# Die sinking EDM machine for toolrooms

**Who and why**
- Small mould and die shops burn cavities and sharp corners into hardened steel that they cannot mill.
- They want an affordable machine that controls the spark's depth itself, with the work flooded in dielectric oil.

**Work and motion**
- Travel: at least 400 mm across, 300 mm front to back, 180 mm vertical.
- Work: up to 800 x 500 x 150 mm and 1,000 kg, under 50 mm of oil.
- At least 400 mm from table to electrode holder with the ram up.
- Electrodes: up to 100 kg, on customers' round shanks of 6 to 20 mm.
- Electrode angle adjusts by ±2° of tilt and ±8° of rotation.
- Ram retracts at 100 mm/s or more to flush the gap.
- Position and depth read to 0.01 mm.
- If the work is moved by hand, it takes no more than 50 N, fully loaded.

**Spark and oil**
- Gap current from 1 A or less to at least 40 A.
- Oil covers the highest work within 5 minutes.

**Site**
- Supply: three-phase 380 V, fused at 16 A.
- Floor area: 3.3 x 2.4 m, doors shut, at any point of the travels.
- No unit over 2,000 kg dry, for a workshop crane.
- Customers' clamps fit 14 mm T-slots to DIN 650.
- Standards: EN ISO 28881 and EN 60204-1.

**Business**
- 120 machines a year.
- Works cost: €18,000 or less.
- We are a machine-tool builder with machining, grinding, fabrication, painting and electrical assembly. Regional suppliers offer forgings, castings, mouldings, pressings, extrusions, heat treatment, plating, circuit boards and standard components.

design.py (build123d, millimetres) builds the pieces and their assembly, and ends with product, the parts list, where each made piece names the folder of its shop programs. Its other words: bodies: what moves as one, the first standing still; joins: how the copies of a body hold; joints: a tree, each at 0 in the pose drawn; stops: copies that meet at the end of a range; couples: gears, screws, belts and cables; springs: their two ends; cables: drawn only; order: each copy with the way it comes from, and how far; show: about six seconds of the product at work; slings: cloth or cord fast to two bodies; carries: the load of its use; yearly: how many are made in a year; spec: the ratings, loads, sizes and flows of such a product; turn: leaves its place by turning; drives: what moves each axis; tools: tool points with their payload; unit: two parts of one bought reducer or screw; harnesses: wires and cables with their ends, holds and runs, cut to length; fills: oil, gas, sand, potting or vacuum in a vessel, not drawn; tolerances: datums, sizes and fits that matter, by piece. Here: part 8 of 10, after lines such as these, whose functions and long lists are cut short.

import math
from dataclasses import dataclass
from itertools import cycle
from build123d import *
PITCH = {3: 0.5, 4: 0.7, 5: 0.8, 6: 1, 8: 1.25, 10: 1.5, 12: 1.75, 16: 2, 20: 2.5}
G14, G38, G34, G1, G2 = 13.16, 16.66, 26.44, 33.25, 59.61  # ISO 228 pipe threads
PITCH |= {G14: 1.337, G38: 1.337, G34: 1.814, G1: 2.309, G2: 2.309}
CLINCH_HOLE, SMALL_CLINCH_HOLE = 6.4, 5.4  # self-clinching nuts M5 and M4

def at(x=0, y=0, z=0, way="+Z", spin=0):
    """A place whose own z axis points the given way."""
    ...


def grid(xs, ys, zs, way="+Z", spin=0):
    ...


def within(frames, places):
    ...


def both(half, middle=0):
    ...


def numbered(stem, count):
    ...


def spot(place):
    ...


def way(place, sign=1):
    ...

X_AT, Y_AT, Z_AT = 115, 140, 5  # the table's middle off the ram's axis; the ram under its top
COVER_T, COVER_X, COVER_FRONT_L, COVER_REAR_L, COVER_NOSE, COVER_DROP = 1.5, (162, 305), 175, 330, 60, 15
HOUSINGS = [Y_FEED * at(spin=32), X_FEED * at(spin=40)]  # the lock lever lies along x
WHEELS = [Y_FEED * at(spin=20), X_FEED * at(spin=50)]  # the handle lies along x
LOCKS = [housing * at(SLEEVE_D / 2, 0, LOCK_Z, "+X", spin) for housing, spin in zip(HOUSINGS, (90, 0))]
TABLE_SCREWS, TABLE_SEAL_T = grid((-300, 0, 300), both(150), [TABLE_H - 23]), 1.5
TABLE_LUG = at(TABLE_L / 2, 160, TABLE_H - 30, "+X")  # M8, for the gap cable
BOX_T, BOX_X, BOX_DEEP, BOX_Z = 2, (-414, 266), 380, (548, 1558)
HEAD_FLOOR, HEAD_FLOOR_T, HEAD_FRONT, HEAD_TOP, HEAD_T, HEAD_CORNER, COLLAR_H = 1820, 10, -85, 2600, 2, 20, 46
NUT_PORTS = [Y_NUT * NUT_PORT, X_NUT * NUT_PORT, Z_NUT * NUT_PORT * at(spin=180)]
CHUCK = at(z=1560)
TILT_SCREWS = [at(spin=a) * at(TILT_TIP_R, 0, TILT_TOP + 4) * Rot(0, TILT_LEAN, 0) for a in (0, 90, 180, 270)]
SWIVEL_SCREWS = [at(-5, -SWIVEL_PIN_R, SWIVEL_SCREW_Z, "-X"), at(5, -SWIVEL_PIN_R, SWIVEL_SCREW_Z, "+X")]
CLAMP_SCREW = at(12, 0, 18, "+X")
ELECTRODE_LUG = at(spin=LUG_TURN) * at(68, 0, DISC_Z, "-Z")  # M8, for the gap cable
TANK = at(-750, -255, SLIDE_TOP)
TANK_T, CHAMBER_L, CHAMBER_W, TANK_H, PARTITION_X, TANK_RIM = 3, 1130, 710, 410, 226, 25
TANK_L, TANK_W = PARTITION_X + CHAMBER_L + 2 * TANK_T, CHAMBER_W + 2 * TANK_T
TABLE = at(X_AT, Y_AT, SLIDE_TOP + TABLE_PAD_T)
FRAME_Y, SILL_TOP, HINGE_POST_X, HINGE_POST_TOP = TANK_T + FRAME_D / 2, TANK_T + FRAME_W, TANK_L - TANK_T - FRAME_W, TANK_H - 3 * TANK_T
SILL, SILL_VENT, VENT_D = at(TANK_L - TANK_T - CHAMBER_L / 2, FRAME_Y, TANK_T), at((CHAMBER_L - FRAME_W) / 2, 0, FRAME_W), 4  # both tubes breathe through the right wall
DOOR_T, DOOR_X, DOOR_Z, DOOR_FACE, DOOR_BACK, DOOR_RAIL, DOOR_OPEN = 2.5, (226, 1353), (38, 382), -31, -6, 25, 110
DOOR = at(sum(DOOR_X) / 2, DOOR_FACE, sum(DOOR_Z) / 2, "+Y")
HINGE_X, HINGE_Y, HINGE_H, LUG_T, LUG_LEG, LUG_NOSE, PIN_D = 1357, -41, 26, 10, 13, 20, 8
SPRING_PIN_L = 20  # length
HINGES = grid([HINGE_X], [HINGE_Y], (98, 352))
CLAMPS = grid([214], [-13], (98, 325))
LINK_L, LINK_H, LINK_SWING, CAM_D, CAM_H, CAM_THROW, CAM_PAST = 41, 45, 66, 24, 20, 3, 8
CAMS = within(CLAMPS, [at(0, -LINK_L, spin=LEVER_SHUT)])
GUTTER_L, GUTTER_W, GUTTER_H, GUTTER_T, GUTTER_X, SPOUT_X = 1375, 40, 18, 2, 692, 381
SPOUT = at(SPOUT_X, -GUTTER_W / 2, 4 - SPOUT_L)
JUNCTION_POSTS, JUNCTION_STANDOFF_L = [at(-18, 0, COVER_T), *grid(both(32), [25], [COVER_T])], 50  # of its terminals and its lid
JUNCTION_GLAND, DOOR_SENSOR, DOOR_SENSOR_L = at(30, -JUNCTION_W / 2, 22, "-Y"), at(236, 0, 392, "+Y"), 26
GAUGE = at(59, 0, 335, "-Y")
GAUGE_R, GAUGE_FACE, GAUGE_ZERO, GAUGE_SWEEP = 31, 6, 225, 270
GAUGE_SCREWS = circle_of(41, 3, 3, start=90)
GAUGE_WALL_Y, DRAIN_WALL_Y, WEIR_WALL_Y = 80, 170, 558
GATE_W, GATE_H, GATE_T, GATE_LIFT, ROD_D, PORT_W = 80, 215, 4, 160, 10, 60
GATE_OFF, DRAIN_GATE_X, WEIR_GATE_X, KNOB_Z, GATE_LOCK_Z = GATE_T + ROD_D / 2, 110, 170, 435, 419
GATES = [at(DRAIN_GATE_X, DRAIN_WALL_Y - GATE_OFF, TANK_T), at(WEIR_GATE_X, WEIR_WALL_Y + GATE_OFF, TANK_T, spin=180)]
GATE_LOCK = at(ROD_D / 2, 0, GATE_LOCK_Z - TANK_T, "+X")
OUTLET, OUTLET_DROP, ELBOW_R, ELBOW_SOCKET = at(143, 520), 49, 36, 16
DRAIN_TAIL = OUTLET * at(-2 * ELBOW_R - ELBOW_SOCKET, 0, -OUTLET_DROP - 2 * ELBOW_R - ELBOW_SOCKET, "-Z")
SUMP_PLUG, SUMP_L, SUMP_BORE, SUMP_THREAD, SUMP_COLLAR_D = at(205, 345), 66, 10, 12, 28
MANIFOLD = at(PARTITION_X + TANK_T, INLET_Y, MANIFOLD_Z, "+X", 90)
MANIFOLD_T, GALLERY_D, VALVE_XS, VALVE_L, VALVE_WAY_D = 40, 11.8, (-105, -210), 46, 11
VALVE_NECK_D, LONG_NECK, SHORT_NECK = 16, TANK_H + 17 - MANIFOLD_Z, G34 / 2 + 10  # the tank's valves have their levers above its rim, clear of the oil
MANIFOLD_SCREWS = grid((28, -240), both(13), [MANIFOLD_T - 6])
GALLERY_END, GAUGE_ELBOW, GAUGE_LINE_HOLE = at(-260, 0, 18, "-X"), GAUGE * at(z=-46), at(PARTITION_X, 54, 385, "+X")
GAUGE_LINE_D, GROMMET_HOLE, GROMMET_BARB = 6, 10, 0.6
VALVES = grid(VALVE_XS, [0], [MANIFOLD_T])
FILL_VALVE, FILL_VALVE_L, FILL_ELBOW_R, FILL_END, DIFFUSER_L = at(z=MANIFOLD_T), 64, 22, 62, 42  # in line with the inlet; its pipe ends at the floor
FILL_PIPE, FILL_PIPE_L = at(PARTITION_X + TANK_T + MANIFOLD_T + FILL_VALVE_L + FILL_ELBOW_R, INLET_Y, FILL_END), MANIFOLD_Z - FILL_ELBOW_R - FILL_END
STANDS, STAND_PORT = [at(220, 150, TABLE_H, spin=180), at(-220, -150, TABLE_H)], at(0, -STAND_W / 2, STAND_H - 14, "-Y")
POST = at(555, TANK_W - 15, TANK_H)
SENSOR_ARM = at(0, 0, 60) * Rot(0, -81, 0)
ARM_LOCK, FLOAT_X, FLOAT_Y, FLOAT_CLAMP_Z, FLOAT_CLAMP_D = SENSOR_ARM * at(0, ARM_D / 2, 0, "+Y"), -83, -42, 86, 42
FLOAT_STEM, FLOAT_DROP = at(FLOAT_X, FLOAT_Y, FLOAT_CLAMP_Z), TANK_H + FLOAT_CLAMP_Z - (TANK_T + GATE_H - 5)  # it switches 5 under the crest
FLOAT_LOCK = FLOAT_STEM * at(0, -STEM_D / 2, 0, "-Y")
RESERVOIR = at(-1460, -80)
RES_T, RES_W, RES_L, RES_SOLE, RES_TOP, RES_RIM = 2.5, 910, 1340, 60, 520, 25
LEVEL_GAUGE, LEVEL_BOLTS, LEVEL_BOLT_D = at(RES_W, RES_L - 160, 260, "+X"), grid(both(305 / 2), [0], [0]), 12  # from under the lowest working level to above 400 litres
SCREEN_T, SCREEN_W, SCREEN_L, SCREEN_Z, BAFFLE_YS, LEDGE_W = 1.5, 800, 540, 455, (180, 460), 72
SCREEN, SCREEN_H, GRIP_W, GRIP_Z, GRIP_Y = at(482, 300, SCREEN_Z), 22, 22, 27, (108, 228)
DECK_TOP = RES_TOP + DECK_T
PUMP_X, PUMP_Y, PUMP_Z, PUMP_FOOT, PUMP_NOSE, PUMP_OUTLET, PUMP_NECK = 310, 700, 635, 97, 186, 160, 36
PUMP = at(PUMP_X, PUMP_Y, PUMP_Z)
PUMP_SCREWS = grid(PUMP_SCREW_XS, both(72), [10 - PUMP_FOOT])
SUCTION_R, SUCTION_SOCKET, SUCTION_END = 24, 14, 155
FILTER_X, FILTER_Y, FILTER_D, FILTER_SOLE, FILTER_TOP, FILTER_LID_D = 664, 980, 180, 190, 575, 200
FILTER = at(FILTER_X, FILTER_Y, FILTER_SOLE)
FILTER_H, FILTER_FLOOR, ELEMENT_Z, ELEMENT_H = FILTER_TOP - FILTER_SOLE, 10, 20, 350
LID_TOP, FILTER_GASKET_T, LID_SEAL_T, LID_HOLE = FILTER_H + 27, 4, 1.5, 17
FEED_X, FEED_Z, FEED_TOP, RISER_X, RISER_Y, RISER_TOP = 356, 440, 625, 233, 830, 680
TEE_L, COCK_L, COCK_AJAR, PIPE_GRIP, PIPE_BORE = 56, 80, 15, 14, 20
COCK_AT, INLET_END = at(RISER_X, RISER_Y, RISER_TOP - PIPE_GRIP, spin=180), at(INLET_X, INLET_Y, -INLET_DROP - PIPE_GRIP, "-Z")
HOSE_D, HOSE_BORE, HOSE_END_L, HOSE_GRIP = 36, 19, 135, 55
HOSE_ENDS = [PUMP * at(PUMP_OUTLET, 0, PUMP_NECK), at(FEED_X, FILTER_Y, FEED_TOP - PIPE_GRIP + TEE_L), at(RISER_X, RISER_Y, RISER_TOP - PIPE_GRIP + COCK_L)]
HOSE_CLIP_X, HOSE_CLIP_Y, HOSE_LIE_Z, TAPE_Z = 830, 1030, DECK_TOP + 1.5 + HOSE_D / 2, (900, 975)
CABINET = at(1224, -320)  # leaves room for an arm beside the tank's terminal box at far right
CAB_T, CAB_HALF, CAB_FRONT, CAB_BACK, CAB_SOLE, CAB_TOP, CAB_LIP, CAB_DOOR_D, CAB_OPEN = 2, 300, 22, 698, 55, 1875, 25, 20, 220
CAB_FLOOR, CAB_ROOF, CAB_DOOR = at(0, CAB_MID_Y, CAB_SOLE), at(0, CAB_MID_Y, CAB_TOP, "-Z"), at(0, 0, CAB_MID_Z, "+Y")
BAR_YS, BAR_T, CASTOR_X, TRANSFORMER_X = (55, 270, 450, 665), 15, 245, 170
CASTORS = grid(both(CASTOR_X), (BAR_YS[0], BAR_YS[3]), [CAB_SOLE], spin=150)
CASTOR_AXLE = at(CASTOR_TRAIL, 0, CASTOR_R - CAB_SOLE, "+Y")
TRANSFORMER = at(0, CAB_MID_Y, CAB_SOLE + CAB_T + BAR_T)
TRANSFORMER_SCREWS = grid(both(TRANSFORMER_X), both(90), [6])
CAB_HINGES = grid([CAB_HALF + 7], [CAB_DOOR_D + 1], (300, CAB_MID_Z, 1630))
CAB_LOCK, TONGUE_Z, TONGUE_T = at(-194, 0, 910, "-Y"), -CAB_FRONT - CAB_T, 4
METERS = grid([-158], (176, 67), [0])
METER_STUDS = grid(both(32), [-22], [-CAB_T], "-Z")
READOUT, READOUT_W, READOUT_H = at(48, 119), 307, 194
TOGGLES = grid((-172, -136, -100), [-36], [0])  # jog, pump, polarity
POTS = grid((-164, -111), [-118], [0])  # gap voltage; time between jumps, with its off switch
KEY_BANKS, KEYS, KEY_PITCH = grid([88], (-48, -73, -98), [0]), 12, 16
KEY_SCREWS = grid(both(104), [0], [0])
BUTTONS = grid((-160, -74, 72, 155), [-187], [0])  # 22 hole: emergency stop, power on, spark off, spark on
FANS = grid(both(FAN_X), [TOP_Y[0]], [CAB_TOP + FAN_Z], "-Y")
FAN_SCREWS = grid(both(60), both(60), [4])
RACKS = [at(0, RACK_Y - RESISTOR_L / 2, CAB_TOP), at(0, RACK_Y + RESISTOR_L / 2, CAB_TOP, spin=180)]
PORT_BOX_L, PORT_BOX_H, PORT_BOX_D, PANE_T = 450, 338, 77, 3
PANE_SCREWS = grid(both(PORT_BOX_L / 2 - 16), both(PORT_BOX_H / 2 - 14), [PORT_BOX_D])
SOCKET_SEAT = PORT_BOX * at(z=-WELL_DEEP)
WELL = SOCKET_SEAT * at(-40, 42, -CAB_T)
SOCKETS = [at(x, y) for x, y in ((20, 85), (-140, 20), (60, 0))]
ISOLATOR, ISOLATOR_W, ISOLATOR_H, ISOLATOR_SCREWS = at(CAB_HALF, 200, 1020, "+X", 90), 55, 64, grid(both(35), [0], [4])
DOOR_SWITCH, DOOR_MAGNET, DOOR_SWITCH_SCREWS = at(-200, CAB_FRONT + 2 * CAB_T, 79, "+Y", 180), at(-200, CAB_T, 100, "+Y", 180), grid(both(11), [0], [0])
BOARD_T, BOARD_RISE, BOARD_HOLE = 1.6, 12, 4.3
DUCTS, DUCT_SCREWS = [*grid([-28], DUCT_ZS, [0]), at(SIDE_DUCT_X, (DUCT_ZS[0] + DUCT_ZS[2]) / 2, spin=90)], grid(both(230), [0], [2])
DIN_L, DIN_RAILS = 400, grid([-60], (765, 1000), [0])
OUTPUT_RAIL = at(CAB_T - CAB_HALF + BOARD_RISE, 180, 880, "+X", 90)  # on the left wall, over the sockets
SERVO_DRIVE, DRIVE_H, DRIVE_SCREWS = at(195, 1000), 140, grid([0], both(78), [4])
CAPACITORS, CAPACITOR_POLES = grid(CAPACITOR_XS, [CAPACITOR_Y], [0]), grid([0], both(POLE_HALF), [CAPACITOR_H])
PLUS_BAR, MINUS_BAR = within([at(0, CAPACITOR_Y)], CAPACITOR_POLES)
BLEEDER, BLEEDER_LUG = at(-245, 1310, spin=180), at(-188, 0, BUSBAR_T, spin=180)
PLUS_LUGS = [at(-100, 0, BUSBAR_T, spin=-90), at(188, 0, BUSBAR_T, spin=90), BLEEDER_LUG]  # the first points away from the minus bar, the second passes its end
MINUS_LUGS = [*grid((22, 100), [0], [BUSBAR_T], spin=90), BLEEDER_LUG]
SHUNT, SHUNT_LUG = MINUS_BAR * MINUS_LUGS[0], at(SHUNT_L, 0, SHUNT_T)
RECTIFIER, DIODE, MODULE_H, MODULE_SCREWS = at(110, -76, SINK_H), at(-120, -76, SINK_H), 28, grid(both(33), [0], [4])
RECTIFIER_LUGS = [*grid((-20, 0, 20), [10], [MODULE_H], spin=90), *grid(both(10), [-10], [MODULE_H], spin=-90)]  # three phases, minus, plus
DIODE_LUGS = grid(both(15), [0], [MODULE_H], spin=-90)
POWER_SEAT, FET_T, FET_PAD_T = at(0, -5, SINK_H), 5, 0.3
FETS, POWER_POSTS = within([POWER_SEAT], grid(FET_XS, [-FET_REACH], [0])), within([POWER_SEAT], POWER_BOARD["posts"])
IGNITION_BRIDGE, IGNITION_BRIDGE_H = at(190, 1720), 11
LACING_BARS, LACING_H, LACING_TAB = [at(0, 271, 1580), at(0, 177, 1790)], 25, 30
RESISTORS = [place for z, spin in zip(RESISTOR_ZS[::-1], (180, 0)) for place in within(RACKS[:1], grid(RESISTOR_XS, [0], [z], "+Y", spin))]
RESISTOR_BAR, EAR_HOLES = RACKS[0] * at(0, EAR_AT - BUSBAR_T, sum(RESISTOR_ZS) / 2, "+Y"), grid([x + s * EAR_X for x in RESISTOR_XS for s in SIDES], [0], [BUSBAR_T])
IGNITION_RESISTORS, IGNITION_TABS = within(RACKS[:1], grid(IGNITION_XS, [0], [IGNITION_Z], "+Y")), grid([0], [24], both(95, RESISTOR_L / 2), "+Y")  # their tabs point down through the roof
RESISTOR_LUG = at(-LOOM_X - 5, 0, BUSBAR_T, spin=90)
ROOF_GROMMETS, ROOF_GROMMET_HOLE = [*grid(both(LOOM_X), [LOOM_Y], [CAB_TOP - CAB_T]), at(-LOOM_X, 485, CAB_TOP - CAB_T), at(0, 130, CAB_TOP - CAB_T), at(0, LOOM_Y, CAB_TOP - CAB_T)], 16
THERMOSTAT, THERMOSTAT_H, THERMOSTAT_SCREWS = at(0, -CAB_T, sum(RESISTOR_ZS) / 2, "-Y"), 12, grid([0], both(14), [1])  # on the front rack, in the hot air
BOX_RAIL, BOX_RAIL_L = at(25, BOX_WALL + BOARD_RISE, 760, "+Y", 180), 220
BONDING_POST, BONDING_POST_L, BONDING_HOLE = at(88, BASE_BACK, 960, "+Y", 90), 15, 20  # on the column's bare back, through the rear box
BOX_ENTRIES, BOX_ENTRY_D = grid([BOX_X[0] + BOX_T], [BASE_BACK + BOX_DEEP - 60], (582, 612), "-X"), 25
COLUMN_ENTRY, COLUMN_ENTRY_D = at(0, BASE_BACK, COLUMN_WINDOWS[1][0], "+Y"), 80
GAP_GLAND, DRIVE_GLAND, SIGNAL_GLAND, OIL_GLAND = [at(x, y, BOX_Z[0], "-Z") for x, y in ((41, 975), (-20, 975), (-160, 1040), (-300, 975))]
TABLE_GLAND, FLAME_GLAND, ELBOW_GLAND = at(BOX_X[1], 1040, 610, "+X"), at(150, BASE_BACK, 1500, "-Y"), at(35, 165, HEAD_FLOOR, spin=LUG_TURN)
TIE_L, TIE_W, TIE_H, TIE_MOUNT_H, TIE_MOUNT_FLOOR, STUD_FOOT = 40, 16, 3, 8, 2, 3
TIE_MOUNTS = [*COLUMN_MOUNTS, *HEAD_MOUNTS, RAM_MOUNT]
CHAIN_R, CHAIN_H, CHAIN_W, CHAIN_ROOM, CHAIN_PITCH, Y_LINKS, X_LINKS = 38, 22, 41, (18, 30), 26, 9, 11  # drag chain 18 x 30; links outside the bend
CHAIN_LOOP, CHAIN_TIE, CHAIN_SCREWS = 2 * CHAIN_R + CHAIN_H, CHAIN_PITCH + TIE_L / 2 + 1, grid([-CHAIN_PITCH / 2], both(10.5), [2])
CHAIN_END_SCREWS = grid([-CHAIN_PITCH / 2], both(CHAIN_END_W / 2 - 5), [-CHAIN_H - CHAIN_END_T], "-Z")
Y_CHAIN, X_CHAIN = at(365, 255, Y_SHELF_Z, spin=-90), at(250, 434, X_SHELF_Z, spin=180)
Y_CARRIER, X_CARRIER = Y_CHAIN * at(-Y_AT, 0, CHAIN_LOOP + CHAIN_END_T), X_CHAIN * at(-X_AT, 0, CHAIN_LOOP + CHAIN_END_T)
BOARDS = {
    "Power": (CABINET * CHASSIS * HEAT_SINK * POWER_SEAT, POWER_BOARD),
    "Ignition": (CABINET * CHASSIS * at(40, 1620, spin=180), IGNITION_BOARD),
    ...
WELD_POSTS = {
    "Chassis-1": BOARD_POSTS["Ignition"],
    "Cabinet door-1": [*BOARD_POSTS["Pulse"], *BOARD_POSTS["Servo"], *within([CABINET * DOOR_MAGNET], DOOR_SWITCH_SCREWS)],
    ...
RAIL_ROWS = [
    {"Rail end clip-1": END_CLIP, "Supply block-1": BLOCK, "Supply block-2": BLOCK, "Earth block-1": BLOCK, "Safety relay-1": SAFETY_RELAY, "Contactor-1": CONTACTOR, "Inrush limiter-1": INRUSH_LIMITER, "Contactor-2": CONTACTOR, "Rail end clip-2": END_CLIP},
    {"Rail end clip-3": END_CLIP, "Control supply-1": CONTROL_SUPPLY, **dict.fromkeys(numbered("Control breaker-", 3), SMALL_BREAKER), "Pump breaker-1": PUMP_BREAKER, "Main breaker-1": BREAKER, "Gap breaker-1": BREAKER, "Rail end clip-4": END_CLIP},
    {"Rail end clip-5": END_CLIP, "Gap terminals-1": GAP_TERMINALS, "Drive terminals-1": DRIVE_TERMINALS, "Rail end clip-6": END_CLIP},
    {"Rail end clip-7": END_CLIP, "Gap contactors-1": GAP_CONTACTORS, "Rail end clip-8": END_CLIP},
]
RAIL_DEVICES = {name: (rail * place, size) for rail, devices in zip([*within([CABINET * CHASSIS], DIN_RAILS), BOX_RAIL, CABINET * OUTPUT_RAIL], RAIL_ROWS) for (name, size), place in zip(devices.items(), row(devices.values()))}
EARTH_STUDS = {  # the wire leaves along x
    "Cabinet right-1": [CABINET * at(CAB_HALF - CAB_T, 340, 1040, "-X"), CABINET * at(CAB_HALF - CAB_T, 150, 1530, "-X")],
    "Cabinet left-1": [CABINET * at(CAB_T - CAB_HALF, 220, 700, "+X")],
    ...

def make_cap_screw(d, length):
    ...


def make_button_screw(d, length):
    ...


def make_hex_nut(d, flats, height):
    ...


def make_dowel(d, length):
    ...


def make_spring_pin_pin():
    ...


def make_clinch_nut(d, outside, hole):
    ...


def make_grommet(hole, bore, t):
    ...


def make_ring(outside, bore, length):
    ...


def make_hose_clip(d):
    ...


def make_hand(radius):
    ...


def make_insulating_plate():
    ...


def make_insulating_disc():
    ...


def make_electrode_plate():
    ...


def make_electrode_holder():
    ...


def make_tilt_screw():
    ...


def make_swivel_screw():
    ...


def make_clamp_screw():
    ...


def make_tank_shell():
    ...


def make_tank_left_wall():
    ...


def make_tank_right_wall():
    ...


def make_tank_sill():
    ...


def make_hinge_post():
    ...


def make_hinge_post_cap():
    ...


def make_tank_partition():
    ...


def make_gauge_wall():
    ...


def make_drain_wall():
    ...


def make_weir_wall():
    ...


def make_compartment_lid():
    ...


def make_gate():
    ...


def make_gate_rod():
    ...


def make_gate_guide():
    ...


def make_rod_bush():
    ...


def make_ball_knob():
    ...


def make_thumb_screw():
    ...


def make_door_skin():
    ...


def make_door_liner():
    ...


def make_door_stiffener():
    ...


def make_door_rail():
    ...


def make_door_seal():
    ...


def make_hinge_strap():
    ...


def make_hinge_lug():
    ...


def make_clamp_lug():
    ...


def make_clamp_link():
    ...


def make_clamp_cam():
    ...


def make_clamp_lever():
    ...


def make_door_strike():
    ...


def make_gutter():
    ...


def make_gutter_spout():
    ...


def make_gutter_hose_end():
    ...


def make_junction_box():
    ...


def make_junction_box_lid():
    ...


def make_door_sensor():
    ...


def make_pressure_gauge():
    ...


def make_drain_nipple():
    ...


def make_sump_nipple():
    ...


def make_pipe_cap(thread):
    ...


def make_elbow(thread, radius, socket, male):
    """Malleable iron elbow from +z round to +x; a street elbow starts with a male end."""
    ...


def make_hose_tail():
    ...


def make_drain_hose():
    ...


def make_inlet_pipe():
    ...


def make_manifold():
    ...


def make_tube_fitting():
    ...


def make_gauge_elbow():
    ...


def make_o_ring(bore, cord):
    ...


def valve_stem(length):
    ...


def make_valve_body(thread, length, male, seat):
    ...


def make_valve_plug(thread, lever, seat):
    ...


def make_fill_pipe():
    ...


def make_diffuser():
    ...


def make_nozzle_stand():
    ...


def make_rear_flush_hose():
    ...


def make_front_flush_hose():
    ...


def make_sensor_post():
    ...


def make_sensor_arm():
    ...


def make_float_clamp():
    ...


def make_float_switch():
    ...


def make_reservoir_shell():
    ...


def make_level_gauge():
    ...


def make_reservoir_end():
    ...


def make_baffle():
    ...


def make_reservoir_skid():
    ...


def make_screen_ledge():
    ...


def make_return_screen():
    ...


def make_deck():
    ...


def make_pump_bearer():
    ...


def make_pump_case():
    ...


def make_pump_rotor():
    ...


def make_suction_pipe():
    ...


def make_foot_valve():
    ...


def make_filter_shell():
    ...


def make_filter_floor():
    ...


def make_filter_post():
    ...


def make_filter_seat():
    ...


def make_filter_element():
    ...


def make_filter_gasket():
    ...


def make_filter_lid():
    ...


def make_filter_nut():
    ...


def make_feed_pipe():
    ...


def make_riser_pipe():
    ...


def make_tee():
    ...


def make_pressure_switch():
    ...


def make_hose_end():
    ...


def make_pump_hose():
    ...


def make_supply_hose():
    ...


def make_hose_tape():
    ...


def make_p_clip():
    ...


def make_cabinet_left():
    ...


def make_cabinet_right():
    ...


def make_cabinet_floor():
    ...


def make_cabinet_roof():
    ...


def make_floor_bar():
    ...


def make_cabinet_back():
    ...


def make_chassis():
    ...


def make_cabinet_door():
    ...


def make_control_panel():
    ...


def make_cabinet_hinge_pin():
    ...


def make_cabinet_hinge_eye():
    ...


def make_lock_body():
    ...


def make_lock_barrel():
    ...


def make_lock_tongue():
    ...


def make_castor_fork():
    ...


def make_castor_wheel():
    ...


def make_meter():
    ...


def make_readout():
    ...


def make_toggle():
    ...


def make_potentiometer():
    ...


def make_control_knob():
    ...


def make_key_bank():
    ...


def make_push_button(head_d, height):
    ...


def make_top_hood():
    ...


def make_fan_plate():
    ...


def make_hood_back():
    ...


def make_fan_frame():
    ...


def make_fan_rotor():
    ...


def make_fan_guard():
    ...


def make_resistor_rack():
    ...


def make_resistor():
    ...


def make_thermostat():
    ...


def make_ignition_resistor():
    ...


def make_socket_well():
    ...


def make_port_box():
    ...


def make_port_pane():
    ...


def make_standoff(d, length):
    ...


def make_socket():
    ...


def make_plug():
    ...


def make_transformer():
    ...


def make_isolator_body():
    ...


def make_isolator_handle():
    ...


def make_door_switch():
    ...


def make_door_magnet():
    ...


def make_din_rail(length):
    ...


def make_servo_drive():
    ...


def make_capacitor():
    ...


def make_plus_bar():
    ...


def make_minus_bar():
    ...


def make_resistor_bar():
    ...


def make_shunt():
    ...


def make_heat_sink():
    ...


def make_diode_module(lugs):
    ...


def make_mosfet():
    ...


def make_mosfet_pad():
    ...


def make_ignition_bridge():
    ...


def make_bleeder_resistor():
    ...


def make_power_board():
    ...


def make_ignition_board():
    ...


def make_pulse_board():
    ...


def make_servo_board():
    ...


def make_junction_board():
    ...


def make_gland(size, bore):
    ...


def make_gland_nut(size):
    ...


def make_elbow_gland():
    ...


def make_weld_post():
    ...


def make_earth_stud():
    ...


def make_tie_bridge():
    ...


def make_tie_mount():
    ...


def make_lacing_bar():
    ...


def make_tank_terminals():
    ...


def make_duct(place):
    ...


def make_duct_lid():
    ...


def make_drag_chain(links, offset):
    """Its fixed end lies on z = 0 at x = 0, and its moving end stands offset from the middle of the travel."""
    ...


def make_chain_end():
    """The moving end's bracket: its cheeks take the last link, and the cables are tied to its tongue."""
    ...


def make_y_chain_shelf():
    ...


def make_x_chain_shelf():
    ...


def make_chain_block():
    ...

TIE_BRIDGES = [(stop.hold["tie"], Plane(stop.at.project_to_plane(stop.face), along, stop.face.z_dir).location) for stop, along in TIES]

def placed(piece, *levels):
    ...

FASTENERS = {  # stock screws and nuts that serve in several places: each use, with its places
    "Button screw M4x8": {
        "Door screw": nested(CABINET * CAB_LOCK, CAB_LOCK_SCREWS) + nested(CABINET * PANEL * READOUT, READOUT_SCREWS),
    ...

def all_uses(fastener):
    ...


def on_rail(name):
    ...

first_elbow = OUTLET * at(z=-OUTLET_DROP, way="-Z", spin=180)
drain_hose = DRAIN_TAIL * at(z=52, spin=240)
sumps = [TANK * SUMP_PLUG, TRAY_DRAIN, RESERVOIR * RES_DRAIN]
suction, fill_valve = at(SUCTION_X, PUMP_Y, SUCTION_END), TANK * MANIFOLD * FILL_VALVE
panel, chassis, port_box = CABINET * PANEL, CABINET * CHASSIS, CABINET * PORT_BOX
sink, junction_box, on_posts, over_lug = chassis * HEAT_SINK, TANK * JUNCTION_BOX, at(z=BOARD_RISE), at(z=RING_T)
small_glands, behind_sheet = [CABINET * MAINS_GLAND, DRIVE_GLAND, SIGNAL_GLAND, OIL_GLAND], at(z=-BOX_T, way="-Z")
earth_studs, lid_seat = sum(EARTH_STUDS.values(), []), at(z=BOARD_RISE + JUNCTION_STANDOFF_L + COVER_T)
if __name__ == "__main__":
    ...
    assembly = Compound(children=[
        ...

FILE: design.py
        CHUCK * make_insulating_plate(),  # Insulating plate-1
        CHUCK * make_insulating_disc(),  # Insulating disc-1
        CHUCK * make_electrode_plate(),  # Electrode plate-1
        CHUCK * make_electrode_holder(),  # Electrode holder-1
        *placed(make_tilt_screw(), CHUCK, TILT_SCREWS),  # Tilt screw
        *placed(make_swivel_screw(), CHUCK, SWIVEL_SCREWS),  # Swivel screw
        CHUCK * CLAMP_SCREW * make_clamp_screw(),  # Electrode clamp screw-1
        TANK * make_tank_shell(),  # Tank shell-1
        TANK * make_tank_left_wall(),  # Tank left wall-1
        TANK * at(TANK_L) * make_tank_right_wall(),  # Tank right wall-1
        TANK * SILL * make_tank_sill(),  # Tank sill-1
        TANK * at(HINGE_POST_X, FRAME_Y, (SILL_TOP + HINGE_POST_TOP) / 2, "+X") * make_hinge_post(),  # Hinge post-1
        TANK * at(HINGE_POST_X, FRAME_Y, HINGE_POST_TOP) * make_hinge_post_cap(),  # Hinge post cap-1
        TANK * make_tank_partition(),  # Tank partition-1
        TANK * at(0, GAUGE_WALL_Y) * make_gauge_wall(),  # Gauge wall-1
        TANK * at(0, DRAIN_WALL_Y) * make_drain_wall(),  # Drain wall-1
        TANK * at(PARTITION_X + TANK_T, WEIR_WALL_Y, spin=180) * make_weir_wall(),  # Weir wall-1
        TANK * make_compartment_lid(),  # Compartment lid-1
        *placed(make_gate(), TANK, GATES),  # Gate
        *placed(make_gate_rod(), TANK, GATES),  # Gate rod
        *placed(make_gate_guide(), TANK, GATES, at(z=(GATE_H + GATE_LIFT) / 2), [at(), Rot(0, 180, 0)]),  # Gate guide
        *placed(make_rod_bush(), TANK, GATES),  # Rod bush
        *placed(make_ball_knob(), TANK, GATES, at(z=KNOB_Z - TANK_T)),  # Gate knob
        *placed(make_thumb_screw(), TANK, [*within(GATES, [GATE_LOCK]), POST * ARM_LOCK, POST * FLOAT_LOCK]),  # Thumb screw
        TANK * DOOR * make_door_skin(),  # Door skin-1
        TANK * make_door_liner(),  # Door liner-1
        *placed(make_door_stiffener(), TANK * DOOR, grid([0], (-45, 95), [DOOR_T])),  # Door stiffener
        TANK * at(sum(DOOR_X) / 2, (DOOR_FACE + DOOR_BACK) / 2, DOOR_Z[1]) * make_door_rail(),  # Door rail-1
        TANK * make_door_seal(),  # Door seal-1
        *placed(make_hinge_strap(), TANK, HINGES),  # Hinge strap
        *placed(make_hinge_lug(), TANK, HINGES),  # Hinge lug
        *placed(make_dowel(PIN_D, HINGE_H), TANK, HINGES, at(z=-HINGE_H / 2)),  # Hinge pin
        *placed(make_door_strike(), TANK, CLAMPS),  # Door strike
        *placed(make_clamp_lug(), TANK, CLAMPS),  # Clamp lug
        *placed(make_clamp_link(), TANK, CLAMPS),  # Clamp link
        *placed(make_dowel(PIN_D, LINK_H), TANK, CLAMPS, at(z=-LINK_H / 2)),  # Clamp pin
        *placed(make_clamp_cam(), TANK, CAMS),  # Clamp cam
        *placed(make_clamp_lever(), TANK, CAMS),  # Clamp lever
        *placed(make_spring_pin_pin(), TANK, CAMS, at(SPRING_PIN_L / 2, way="+X")),  # Cam pin
        TANK * at(GUTTER_X, -GUTTER_W / 2, 2) * make_gutter(),  # Gutter-1
        TANK * SPOUT * make_gutter_spout(),  # Gutter spout-1
        TANK * SPOUT * make_gutter_hose_end(),  # Gutter hose end-1
        junction_box * make_junction_box(),  # Junction box-1
        TANK * GAUGE * make_pressure_gauge(),  # Pressure gauge-1
        TANK * GAUGE * at(z=GAUGE_FACE, spin=GAUGE_ZERO) * make_hand(GAUGE_R),  # Gauge hand-1
        *placed(make_button_screw(3, 8), TANK * GAUGE, GAUGE_SCREWS),  # Instrument screw
        TANK * OUTLET * at(z=-OUTLET_DROP) * make_drain_nipple(),  # Drain nipple-1
        TANK * first_elbow * make_elbow(G2, ELBOW_R, ELBOW_SOCKET, False),  # Drain elbow-1
        TANK * first_elbow * at(ELBOW_R + ELBOW_SOCKET, 0, ELBOW_R, "+X", 180) * make_elbow(G2, ELBOW_R, ELBOW_SOCKET, True),  # Drain street elbow-1
        TANK * DRAIN_TAIL * make_hose_tail(),  # Drain hose tail-1
        TANK * drain_hose * make_drain_hose(),  # Drain hose-1
        TANK * drain_hose * at(z=-37, spin=120) * make_hose_clip(61),  # Drain hose clip-1
        *placed(make_sump_nipple(), sumps),  # Sump nipple
        *placed(make_pipe_cap(G38), sumps, at(z=-SUMP_L)),  # Sump cap
        RESERVOIR * LEVEL_GAUGE * make_level_gauge(),  # Level glass-1
        *placed(make_hex_nut(LEVEL_BOLT_D, 18, 6), RESERVOIR, LEVEL_GAUGE, LEVEL_BOLTS, at(z=-RES_T, way="-Z")),  # Level glass nut
        TANK * make_inlet_pipe(),  # Inlet pipe-1
        TANK * INLET_END * at(z=-2 * PIPE_GRIP) * make_ring(33, G34, 2 * PIPE_GRIP),  # Inlet socket-1
        TANK * MANIFOLD * make_manifold(),  # Manifold-1
        TANK * MANIFOLD * at(z=1) * make_o_ring(30, 2.5),  # Manifold O-ring-1
        TANK * MANIFOLD * GALLERY_END * make_tube_fitting(),  # Gauge line fitting-1
        TANK * GAUGE_ELBOW * make_gauge_elbow(),  # Gauge elbow-1
        TANK * GAUGE_LINE_HOLE * make_grommet(GROMMET_HOLE, GAUGE_LINE_D, TANK_T),  # Gauge line grommet-1
        *placed(make_cap_screw(6, 40), TANK * MANIFOLD, MANIFOLD_SCREWS),  # Manifold screw
        *placed(make_valve_body(G38, VALVE_L, True, LONG_NECK), TANK * MANIFOLD, VALVES),  # Flush valve body
        *placed(make_valve_plug(G38, 50, LONG_NECK), TANK * MANIFOLD, VALVES, valve_stem(VALVE_L)),  # Flush valve plug
        TANK * make_rear_flush_hose(),  # Rear flush hose-1
        TANK * make_front_flush_hose(),  # Front flush hose-1
        *placed(make_nozzle_stand(), TABLE, STANDS),  # Nozzle stand
        fill_valve * make_valve_body(G34, FILL_VALVE_L, True, LONG_NECK),  # Fill valve body-1
        fill_valve * valve_stem(FILL_VALVE_L) * make_valve_plug(G34, 70, LONG_NECK),  # Fill valve plug-1
        fill_valve * at(z=FILL_VALVE_L, spin=-90) * make_elbow(G34, FILL_ELBOW_R, PIPE_GRIP, True),  # Fill elbow-1
        TANK * FILL_PIPE * make_fill_pipe(),  # Fill pipe-1
        TANK * FILL_PIPE * make_diffuser(),  # Fill diffuser-1
        TANK * POST * make_sensor_post(),  # Sensor post-1
        TANK * POST * SENSOR_ARM * make_sensor_arm(),  # Sensor arm-1
        TANK * POST * make_float_clamp(),  # Float clamp-1
        TANK * POST * FLOAT_STEM * make_float_switch(),  # Float switch-1
        RESERVOIR * make_reservoir_shell(),  # Reservoir shell-1
        *placed(make_reservoir_end(), RESERVOIR, [at(RES_W / 2), at(RES_W / 2, RES_L, spin=180)]),  # Reservoir end
        *placed(make_baffle(), RESERVOIR, [at(RES_W / 2, y, spin=spin) for y, spin in zip(BAFFLE_YS, (0, 180))]),  # Baffle
        *placed(make_reservoir_skid(), RESERVOIR, grid([RES_W / 2], (BAFFLE_YS[0], RES_L / 2, RES_L - BAFFLE_YS[0]), [0])),  # Reservoir skid
        RESERVOIR * make_screen_ledge(),  # Screen ledge-1
        RESERVOIR * SCREEN * make_return_screen(),  # Return screen-1
        RESERVOIR * make_deck(),  # Deck-1
        *placed(make_pump_bearer(), RESERVOIR, grid([PUMP_X], both(72, PUMP_Y), [DECK_TOP])),  # Pump bearer
        RESERVOIR * PUMP * make_pump_case(),  # Pump case-1
        RESERVOIR * PUMP * make_pump_rotor(),  # Pump rotor-1
        *placed(make_cap_screw(8, 20), RESERVOIR * PUMP, PUMP_SCREWS),  # Pump screw
        RESERVOIR * PUMP * at(PUMP_NOSE, way="+X") * make_elbow(G1, SUCTION_R, SUCTION_SOCKET, True),  # Suction elbow-1
        RESERVOIR * suction * make_suction_pipe(),  # Suction pipe-1
        RESERVOIR * suction * make_foot_valve(),  # Foot valve-1
        RESERVOIR * FILTER * make_filter_shell(),  # Filter shell-1
        RESERVOIR * FILTER * make_filter_floor(),  # Filter floor-1
        RESERVOIR * FILTER * make_filter_post(),  # Filter post-1
        RESERVOIR * FILTER * at(z=FILTER_FLOOR) * make_filter_seat(),  # Filter seat-1
        RESERVOIR * FILTER * at(z=ELEMENT_Z) * make_filter_element(),  # Filter element-1
        RESERVOIR * FILTER * at(z=FILTER_H - 0.2 * FILTER_GASKET_T) * make_filter_gasket(),  # Filter gasket-1
        RESERVOIR * FILTER * make_filter_lid(),  # Filter lid-1
        RESERVOIR * FILTER * at(z=LID_TOP) * make_ring(24, 16.2, LID_SEAL_T),  # Filter sealing ring-1
        RESERVOIR * FILTER * at(z=LID_TOP + LID_SEAL_T) * make_filter_nut(),  # Filter nut-1
        RESERVOIR * make_feed_pipe(),  # Feed pipe-1
        RESERVOIR * make_riser_pipe(),  # Riser pipe-1
        RESERVOIR * at(FEED_X, FILTER_Y, FEED_TOP - PIPE_GRIP) * make_tee(),  # Feed tee-1
        RESERVOIR * at(FEED_X + 28, FILTER_Y, FEED_TOP - PIPE_GRIP + TEE_L / 2) * make_pressure_switch(),  # Pressure switch-1
        RESERVOIR * COCK_AT * make_valve_body(G34, COCK_L, False, SHORT_NECK),  # Supply cock body-1
        RESERVOIR * COCK_AT * valve_stem(COCK_L) * at(spin=90 - COCK_AJAR) * make_valve_plug(G34, 110, SHORT_NECK),  # Supply cock plug-1
        *placed(make_hose_end(), [*within([RESERVOIR], HOSE_ENDS), TANK * INLET_END]),  # Hose end
        RESERVOIR * make_pump_hose(),  # Pump hose-1
        RESERVOIR * make_supply_hose(),  # Supply hose-1
        RESERVOIR * at(FEED_X - HOSE_D / 2 - 0.25, FILTER_Y, TAPE_Z[0]) * make_hose_tape(),  # Hose tape-1
        RESERVOIR * at(HOSE_CLIP_X, HOSE_CLIP_Y, DECK_TOP) * make_p_clip(),  # Supply hose clip-1
        CABINET * make_cabinet_left(),  # Cabinet left-1
        CABINET * make_cabinet_right(),  # Cabinet right-1
        CABINET * CAB_FLOOR * make_cabinet_floor(),  # Cabinet floor-1
        CABINET * CAB_ROOF * make_cabinet_roof(),  # Cabinet roof-1

        *placed(make_floor_bar(), CABINET, grid([0], BAR_YS, [CAB_SOLE + CAB_T])),  # Floor bar
        CABINET * make_cabinet_back(),  # Cabinet back-1
        *placed(make_castor_fork(), CABINET, CASTORS),  # Castor fork
        *placed(make_castor_wheel(), CABINET, CASTORS, CASTOR_AXLE),  # Castor wheel
        CABINET * CAB_DOOR * make_cabinet_door(),  # Cabinet door-1
        *placed(make_cabinet_hinge_pin(), CABINET, CAB_HINGES),  # Cabinet hinge pin
        *placed(make_cabinet_hinge_eye(), CABINET, CAB_HINGES),  # Cabinet hinge eye
        CABINET * CAB_LOCK * make_lock_body(),  # Door lock body-1
        CABINET * CAB_LOCK * make_lock_barrel(),  # Door lock barrel-1
        CABINET * CAB_LOCK * make_lock_tongue(),  # Lock tongue-1
        panel * at(z=-CAB_T) * make_control_panel(),  # Control panel-1
        panel * METERS[0] * make_meter(),  # Voltmeter-1
        panel * METERS[1] * make_meter(),  # Ammeter-1
        *placed(make_button_screw(3, 8), panel, METERS, METER_STUDS),  # Instrument screw
        panel * READOUT * make_readout(),  # Readout-1
        *placed(make_toggle(), panel, TOGGLES),  # Toggle switch
        *placed(make_hex_nut(6, 10, 3.2), panel, TOGGLES),  # Toggle nut
        panel * POTS[0] * make_potentiometer(),  # Gap potentiometer-1
        panel * POTS[1] * make_potentiometer(),  # Jump potentiometer-1
        *placed(make_hex_nut(10, 14, 2), panel, POTS),  # Potentiometer nut
        *placed(make_control_knob(), panel, POTS),  # Control knob
        panel * KEY_BANKS[0] * make_key_bank(),  # On time keys-1
        panel * KEY_BANKS[1] * make_key_bank(),  # Off time keys-1
        panel * KEY_BANKS[2] * make_key_bank(),  # Current keys-1
        *placed(make_button_screw(3, 8), panel, KEY_BANKS, KEY_SCREWS),  # Key bank screw
        panel * BUTTONS[0] * make_push_button(40, 32),  # Emergency stop-1
        *placed(make_push_button(24, 16), panel, BUTTONS[1::2]),  # Start button
        panel * BUTTONS[2] * make_push_button(24, 16),  # Stop button-1
        *placed(make_hex_nut(22, 28, 6), panel, BUTTONS, at(z=-CAB_T - 6)),  # Button nut
        CABINET * make_top_hood(),  # Top hood-1
        CABINET * make_fan_plate(),  # Fan plate-1
        CABINET * make_hood_back(),  # Hood back-1
        *placed(make_fan_frame(), CABINET, FANS),  # Fan frame
        *placed(make_fan_rotor(), CABINET, FANS),  # Fan rotor
        *placed(make_fan_guard(), CABINET, FANS),  # Fan guard
        *placed(make_button_screw(4, 12), CABINET, FANS, FAN_SCREWS),  # Fan screw
        *placed(make_resistor_rack(), CABINET, RACKS),  # Resistor rack
        CABINET * RESISTORS[0] * make_resistor(),  # Fine resistor-1
        CABINET * RESISTORS[1] * make_resistor(),  # Medium resistor-1
        *placed(make_resistor(), CABINET, RESISTORS[2:]),  # Power resistor
        CABINET * RACKS[0] * THERMOSTAT * make_thermostat(),  # Bank thermostat-1
        port_box * at(z=PORT_BOX_D, way="-Z") * make_port_box(),  # Port box-1
        port_box * at(z=PORT_BOX_D - CAB_T - PANE_T) * make_port_pane(),  # Port pane-1
        *placed(make_standoff(5, PORT_BOX_D - CAB_T), port_box, PANE_SCREWS, at(z=-PORT_BOX_D)),  # Port box standoff
        CABINET * WELL * make_socket_well(),  # Socket well-1
        *placed(make_socket(), CABINET * SOCKET_SEAT, SOCKETS),  # Cable socket
        *placed(make_plug(), CABINET * SOCKET_SEAT, SOCKETS),  # Cable plug
        CABINET * TRANSFORMER * make_transformer(),  # Transformer-1
        *placed(make_cap_screw(10, 20), CABINET * TRANSFORMER, TRANSFORMER_SCREWS),  # Transformer screw
        chassis * make_chassis(),  # Chassis-1
        *placed(make_din_rail(DIN_L), chassis, DIN_RAILS),  # DIN rail
        *on_rail("Rail end clip"),  # Rail end clip
        *on_rail("Supply block"),  # Supply block
        *on_rail("Earth block"),  # Earth block
        *on_rail("Safety relay"),  # Safety relay
        *on_rail("Contactor"),  # Contactor
        *on_rail("Inrush limiter"),  # Inrush limiter
        *on_rail("Gap contactors"),  # Gap contactors
        *on_rail("Control supply"),  # Control supply
        *on_rail("Control breaker"),  # Control breaker
        *on_rail("Pump breaker"),  # Pump breaker
        *on_rail("Main breaker"),  # Main breaker
        *on_rail("Gap breaker"),  # Gap breaker
        chassis * DUCTS[0] * make_duct(DUCTS[0]),  # Lower duct-1
        chassis * DUCTS[1] * make_duct(DUCTS[1]),  # Middle duct-1
        chassis * DUCTS[2] * make_duct(DUCTS[2]),  # Upper duct-1
        chassis * DUCTS[3] * make_duct(DUCTS[3]),  # Side duct-1
        *placed(make_duct_lid(), chassis, DUCTS),  # Duct lid
        CABINET * ISOLATOR * make_isolator_body(),  # Isolator body-1
        CABINET * ISOLATOR * make_isolator_handle(),  # Isolator handle-1
        CABINET * DOOR_SWITCH * make_door_switch(),  # Door switch-1
        CABINET * DOOR_MAGNET * on_posts * make_door_magnet(),  # Door magnet-1
        chassis * SERVO_DRIVE * make_servo_drive(),  # Servo drive-1
        *placed(make_capacitor(), chassis, CAPACITORS),  # Capacitor
        *placed(make_hex_nut(12, 18, 10.8), chassis, CAPACITORS, at(z=-CAB_T - 10.8)),  # Capacitor nut
        chassis * PLUS_BAR * make_plus_bar(),  # Plus bar-1
        chassis * MINUS_BAR * make_minus_bar(),  # Minus bar-1
        chassis * SHUNT * make_shunt(),  # Shunt-1
        CABINET * RESISTOR_BAR * make_resistor_bar(),  # Resistor bar-1
        *placed(make_button_screw(5, 8), [*within([chassis], [*within([PLUS_BAR], PLUS_LUGS), *within([MINUS_BAR], MINUS_LUGS[1:]), SHUNT * SHUNT_LUG]), CABINET * RESISTOR_BAR * RESISTOR_LUG], over_lug),  # Lug screw
        sink * make_heat_sink(),  # Heat sink-1
        sink * RECTIFIER * make_diode_module(RECTIFIER_LUGS),  # Rectifier-1
        sink * DIODE * make_diode_module(DIODE_LUGS),  # Blocking diode-1
        *placed(make_mosfet_pad(), sink, FETS),  # MOSFET pad
        *placed(make_mosfet(), sink, FETS, at(z=FET_PAD_T)),  # Power MOSFET
        *placed(make_button_screw(3, 12), sink, FETS, at(z=FET_PAD_T + FET_T)),  # MOSFET screw
        *placed(make_standoff(4, BOARD_RISE), sink, POWER_POSTS),  # Board standoff
        BOARDS["Power"][0] * on_posts * make_power_board(),  # Power board-1
        BOARDS["Ignition"][0] * on_posts * make_ignition_board(),  # Ignition board-1
        BOARDS["Pulse"][0] * on_posts * make_pulse_board(),  # Pulse board-1
        BOARDS["Servo"][0] * on_posts * make_servo_board(),  # Servo board-1
        BOARDS["Junction"][0] * on_posts * make_junction_board(),  # Junction board-1
        *placed(make_weld_post(), sum(WELD_POSTS.values(), [])),  # Weld post
        chassis * IGNITION_BRIDGE * make_ignition_bridge(),  # Ignition bridge-1
        *placed(make_ignition_resistor(), CABINET, IGNITION_RESISTORS),  # Ignition resistor
        chassis * BLEEDER * make_bleeder_resistor(),  # Bleeder resistor-1
        *placed(make_earth_stud(), earth_studs),  # Earth stud
        *placed(make_hex_nut(6, 10, 5.2), earth_studs, at(z=STUD_FOOT), over_lug),  # Earth nut
        BONDING_POST * make_standoff(6, BONDING_POST_L),  # Bonding post-1
        *placed(make_lacing_bar(), CABINET, LACING_BARS),  # Lacing bar
        *placed(make_tie_bridge(), [place for _, place in TIE_BRIDGES]),  # Tie bridge
        *placed(make_grommet(ROOF_GROMMET_HOLE, 11, CAB_T), CABINET, ROOF_GROMMETS),  # Roof grommet
        *placed(make_gland(20, 10.8), small_glands),  # Small gland
        *placed(make_gland_nut(20), small_glands, behind_sheet),  # Small gland nut
        GAP_GLAND * make_gland(32, 17.8),  # Large gland-1
        GAP_GLAND * behind_sheet * make_gland_nut(32),  # Large gland nut-1
        TABLE_GLAND * make_gland(25, 16.5),  # Table gland-1
        TABLE_GLAND * behind_sheet * make_gland_nut(25),  # Table gland nut-1
        *placed(make_gland(16, 9.8), [FLAME_GLAND, junction_box * JUNCTION_GLAND]),  # Sensor gland
        ELBOW_GLAND * make_elbow_gland(),  # Elbow gland-1
        *placed(make_gland_nut(16), [FLAME_GLAND * behind_sheet, junction_box * JUNCTION_GLAND * at(z=-COVER_T, way="-Z"), ELBOW_GLAND * at(z=HEAD_FLOOR_T)]),  # Sensor gland nut
        COLUMN_ENTRY * make_grommet(COLUMN_ENTRY_D, 70, BOX_T),  # Column grommet-1
        *placed(make_grommet(BOX_ENTRY_D, 1, BOX_T), BOX_ENTRIES),  # Entry grommet
        *placed(make_din_rail(BOX_RAIL_L), [BOX_RAIL, CABINET * OUTPUT_RAIL]),  # Short rail
        *on_rail("Gap terminals"),  # Gap terminals
        *on_rail("Drive terminals"),  # Drive terminals
        *placed(make_tie_mount(), TIE_MOUNTS),  # Tie mount
        *placed(make_cap_screw(8, 10), [CHUCK * ELECTRODE_LUG, TABLE * TABLE_LUG], over_lug),  # Gap cable screw
        make_y_chain_shelf(),  # Y chain shelf-1
        make_x_chain_shelf(),  # X chain shelf-1
        X_CARRIER * make_chain_block(),  # Chain block-1
        Y_CHAIN * make_drag_chain(Y_LINKS, Y_AT),  # Y chain-1
        X_CHAIN * make_drag_chain(X_LINKS, X_AT),  # X chain-1
        *placed(make_button_screw(4, 6), [Y_CHAIN, X_CHAIN], CHAIN_SCREWS),  # Chain screw
        *placed(make_chain_end(), [Y_CARRIER, X_CARRIER]),  # Chain end
        *placed(make_cap_screw(4, 30), [Y_CARRIER, X_CARRIER], CHAIN_END_SCREWS),  # Chain end screw
        TANK * DOOR_SENSOR * make_door_sensor(),  # Tank door sensor-1
        junction_box * JUNCTION_POSTS[0] * on_posts * make_tank_terminals(),  # Tank terminals-1
        *placed(make_standoff(4, JUNCTION_STANDOFF_L), junction_box, JUNCTION_POSTS[1:], on_posts),  # Junction box standoff
        junction_box * lid_seat * make_junction_box_lid(),  # Junction box lid-1
        *placed(make_button_screw(4, 8), all_uses("Button screw M4x8")),  # Button screw M4x8
        *placed(make_button_screw(4, 10), all_uses("Button screw M4x10")),  # Button screw M4x10
        *placed(make_button_screw(4, 12), all_uses("Button screw M4x12")),  # Button screw M4x12
        *placed(make_button_screw(5, 10), all_uses("Button screw M5x10")),  # Button screw M5x10
        *placed(make_button_screw(5, 12), all_uses("Button screw M5x12")),  # Button screw M5x12
        *placed(make_button_screw(6, 10), all_uses("Button screw M6x10")),  # Button screw M6x10
        *placed(make_cap_screw(4, 16), all_uses("Cap screw M4x16")),  # Cap screw M4x16
        *placed(make_button_screw(8, 16), all_uses("Button screw M8x16")),  # Button screw M8x16
        *placed(make_ring(18, 12.2, TABLE_SEAL_T), all_uses("Sealing ring M12")),  # Sealing ring M12
        *placed(make_cap_screw(5, 16), all_uses("Cap screw M5x16")),  # Cap screw M5x16
        *placed(make_cap_screw(6, 16), all_uses("Cap screw M6x16")),  # Cap screw M6x16
        *placed(make_cap_screw(6, 20), all_uses("Cap screw M6x20")),  # Cap screw M6x20
        *placed(make_cap_screw(8, 30), all_uses("Cap screw M8x30")),  # Cap screw M8x30
        *placed(make_cap_screw(10, 30), all_uses("Cap screw M10x30")),  # Cap screw M10x30
        *placed(make_clinch_nut(4, 7.9, SMALL_CLINCH_HOLE), all_uses("Clinch nut M4")),  # Clinch nut M4
        *placed(make_clinch_nut(5, 8.7, CLINCH_HOLE), all_uses("Clinch nut M5")),  # Clinch nut M5
    ])


# ======== Product

WHITE, BLACK, ORANGE, GREY = "#ecefec paint", "#0c0d0e paint", "#e8552d paint", "#d9d8dc paint"
IRON, STEEL, SHEET, C45, TURNING = "cast iron GJL-300", "mild steel S235", "steel DC01", "steel C45", "free-cutting steel 11SMnPb30"
UP, DOWN, LEFT, RIGHT, FRONT, BACK = [0, 0, 1], [0, 0, -1], [-1, 0, 0], [1, 0, 0], [0, -1, 0], [0, 1, 0]


def made(material, finish, *names, **more):
    return {name: {"folder": name.lower().replace(" ", "_"), "material": material, "finish": finish, **more} for name in names}


def bought(what, material, finish, grams, *threads, **more):
    return {"bought": what, "material": material, "finish": finish, "grams": grams, **({"threads": sum(threads, [])} if threads else {}), **more}


def standard(what, *names, **more):
    return {name: {"bought": what, **more} for name in names}


def thread(male, d, z0, z1, places=None, pitch=None):
    return [{"male": male, "d": d, "pitch": pitch or PITCH[d], "from": spot(p * at(z=z0)), "to": spot(p * at(z=z1))} for p in places or [at()]]


def copies(name, count, batch=1):
    """The names of count copies of a piece, or of a fastener in one of its uses: of the first such batch, the second, and so on."""
    stock = next((fastener for fastener, uses in FASTENERS.items() if name in uses), None)
    names = [copy for copy, _ in shared_out(stock, FASTENERS[stock])[name]] if stock else numbered(f"{name}-", count * batch)
    return names[count * (batch - 1) : count * batch]


def copy_of(name, k=1):
    return copies(name, 1, k)[0]


def one(*names):
    return [copy_of(name) for name in names]


def joined(how, first, *others):
    return [[other, first, how] for other in others]


def joint(name, kind, on, place, span=None, **more):
    return {"name": name, "type": kind, "on": on, "moves": more.pop("moves", name), "at": spot(place), "axis": way(place), **({"range": list(span)} if span else {}), **more}


def put(names, side=None, travel=60, **more):
    return {"put": [names] if isinstance(names, str) else names, **({"from": side, "travel": travel} if side else {}), **more}


def each(names, places, travel=60):
    return [put(name, way(place), travel) for name, place in zip(names, places)]


def group(name, steps, side=None, travel=60, **more):
    return [{"group": name, "steps": steps}, put("@" + name, side, travel, **more)]


def bearings(k, side):
    """The pair of the k-th screw, the farther one first."""
    pair = (2 * k - 1, 2 * k)
    return [put([f"Bearing outer ring-{n}", f"Bearing inner ring-{n}"], side, 110) for n in (pair if side == UP else pair[::-1])]


def screw_steps(axis, k, out):
    return [put(one(f"{axis} screw", f"{axis} nut")), put(f"{axis} nut bracket-1", [-v for v in out], 600), put(copies("Nut flange screw", 6, k), out)]


def nut_elbow(k):
    return put(f"Oil elbow-{k + 4}", way(NUT_PORTS[k - 1]), 20)


def handwheel_steps(axis, k):
    out, inward = way(HOUSINGS[k - 1]), way(HOUSINGS[k - 1], -1)
    return [
        *group(f"{axis} bearing unit", [put(f"Bearing housing-{k}"), *bearings(k, inward), put(f"Bearing cap-{k}", inward), put(copies("Bearing cap screw", 4, k), inward)], out, 170),
        put(copies("Housing screw", 4, k), out, 80), put(copies("Housing dowel", 2, k), out, 80), put(f"Bearing sleeve-{k}", out, 130), put(f"Tab washer-{k}", out, 110), put(f"Lock nut-{k}", out, 110),
        put(f"Lock pad-{k}", way(LOCKS[k - 1]), 80), put(f"Lock lever-{k}", way(LOCKS[k - 1]), 70), put(f"Key-{k}", way(WHEELS[k - 1] * at(way="+X")), 20),
        *group(f"{axis} handwheel", [put(f"Handwheel-{k}"), put(f"Dial-{k}", inward), put(f"Dial set screw-{k}", way(WHEELS[k - 1] * at(way="-Y")), 70), put(f"Wheel handle-{k}", out)], out, 110),
        put(f"Wheel washer-{k}", out), put(copy_of("Wheel screw", k), out),
    ]


def rail_steps(k, along, *way_in):
    first, *devices, last = RAIL_ROWS[k - 1]
    side = way(RAIL_DEVICES[first][0])
    steps = [put(RAIL_NAMES[k - 1]), put(first, along, DIN_L), *[put(device, side, 150) for device in devices], put(last, along, DIN_L)]
    return group(f"rail {k}", steps, path=list(way_in)) if way_in else group(f"rail {k}", steps, side, 450)


def shared_out(name, places):
    """The copies of a piece, with their places, for each of the things that carry some."""
    numbers = iter(copies(name, sum(map(len, places.values()))))
    return {host: [(next(numbers), place) for place in own] for host, own in places.items()}


def welded_on(*hosts):
    """The posts, studs and tie bridges of sheet pieces, with their places."""
    bridges = [(f"Tie bridge-{k}", place) for k, (host, place) in enumerate(TIE_BRIDGES, 1) if host in hosts]
    return dict(bridges + [item for name, places in (("Weld post", WELD_POSTS), ("Earth stud", EARTH_STUDS)) for host in hosts for item in shared_out(name, places).get(host, [])])


def weld_steps(*hosts):
    fittings = welded_on(*hosts)
    return [put([name for name, place in fittings.items() if way(place) == side], side) for side in (UP, DOWN, LEFT, RIGHT, FRONT, BACK) if side in map(way, fittings.values())]
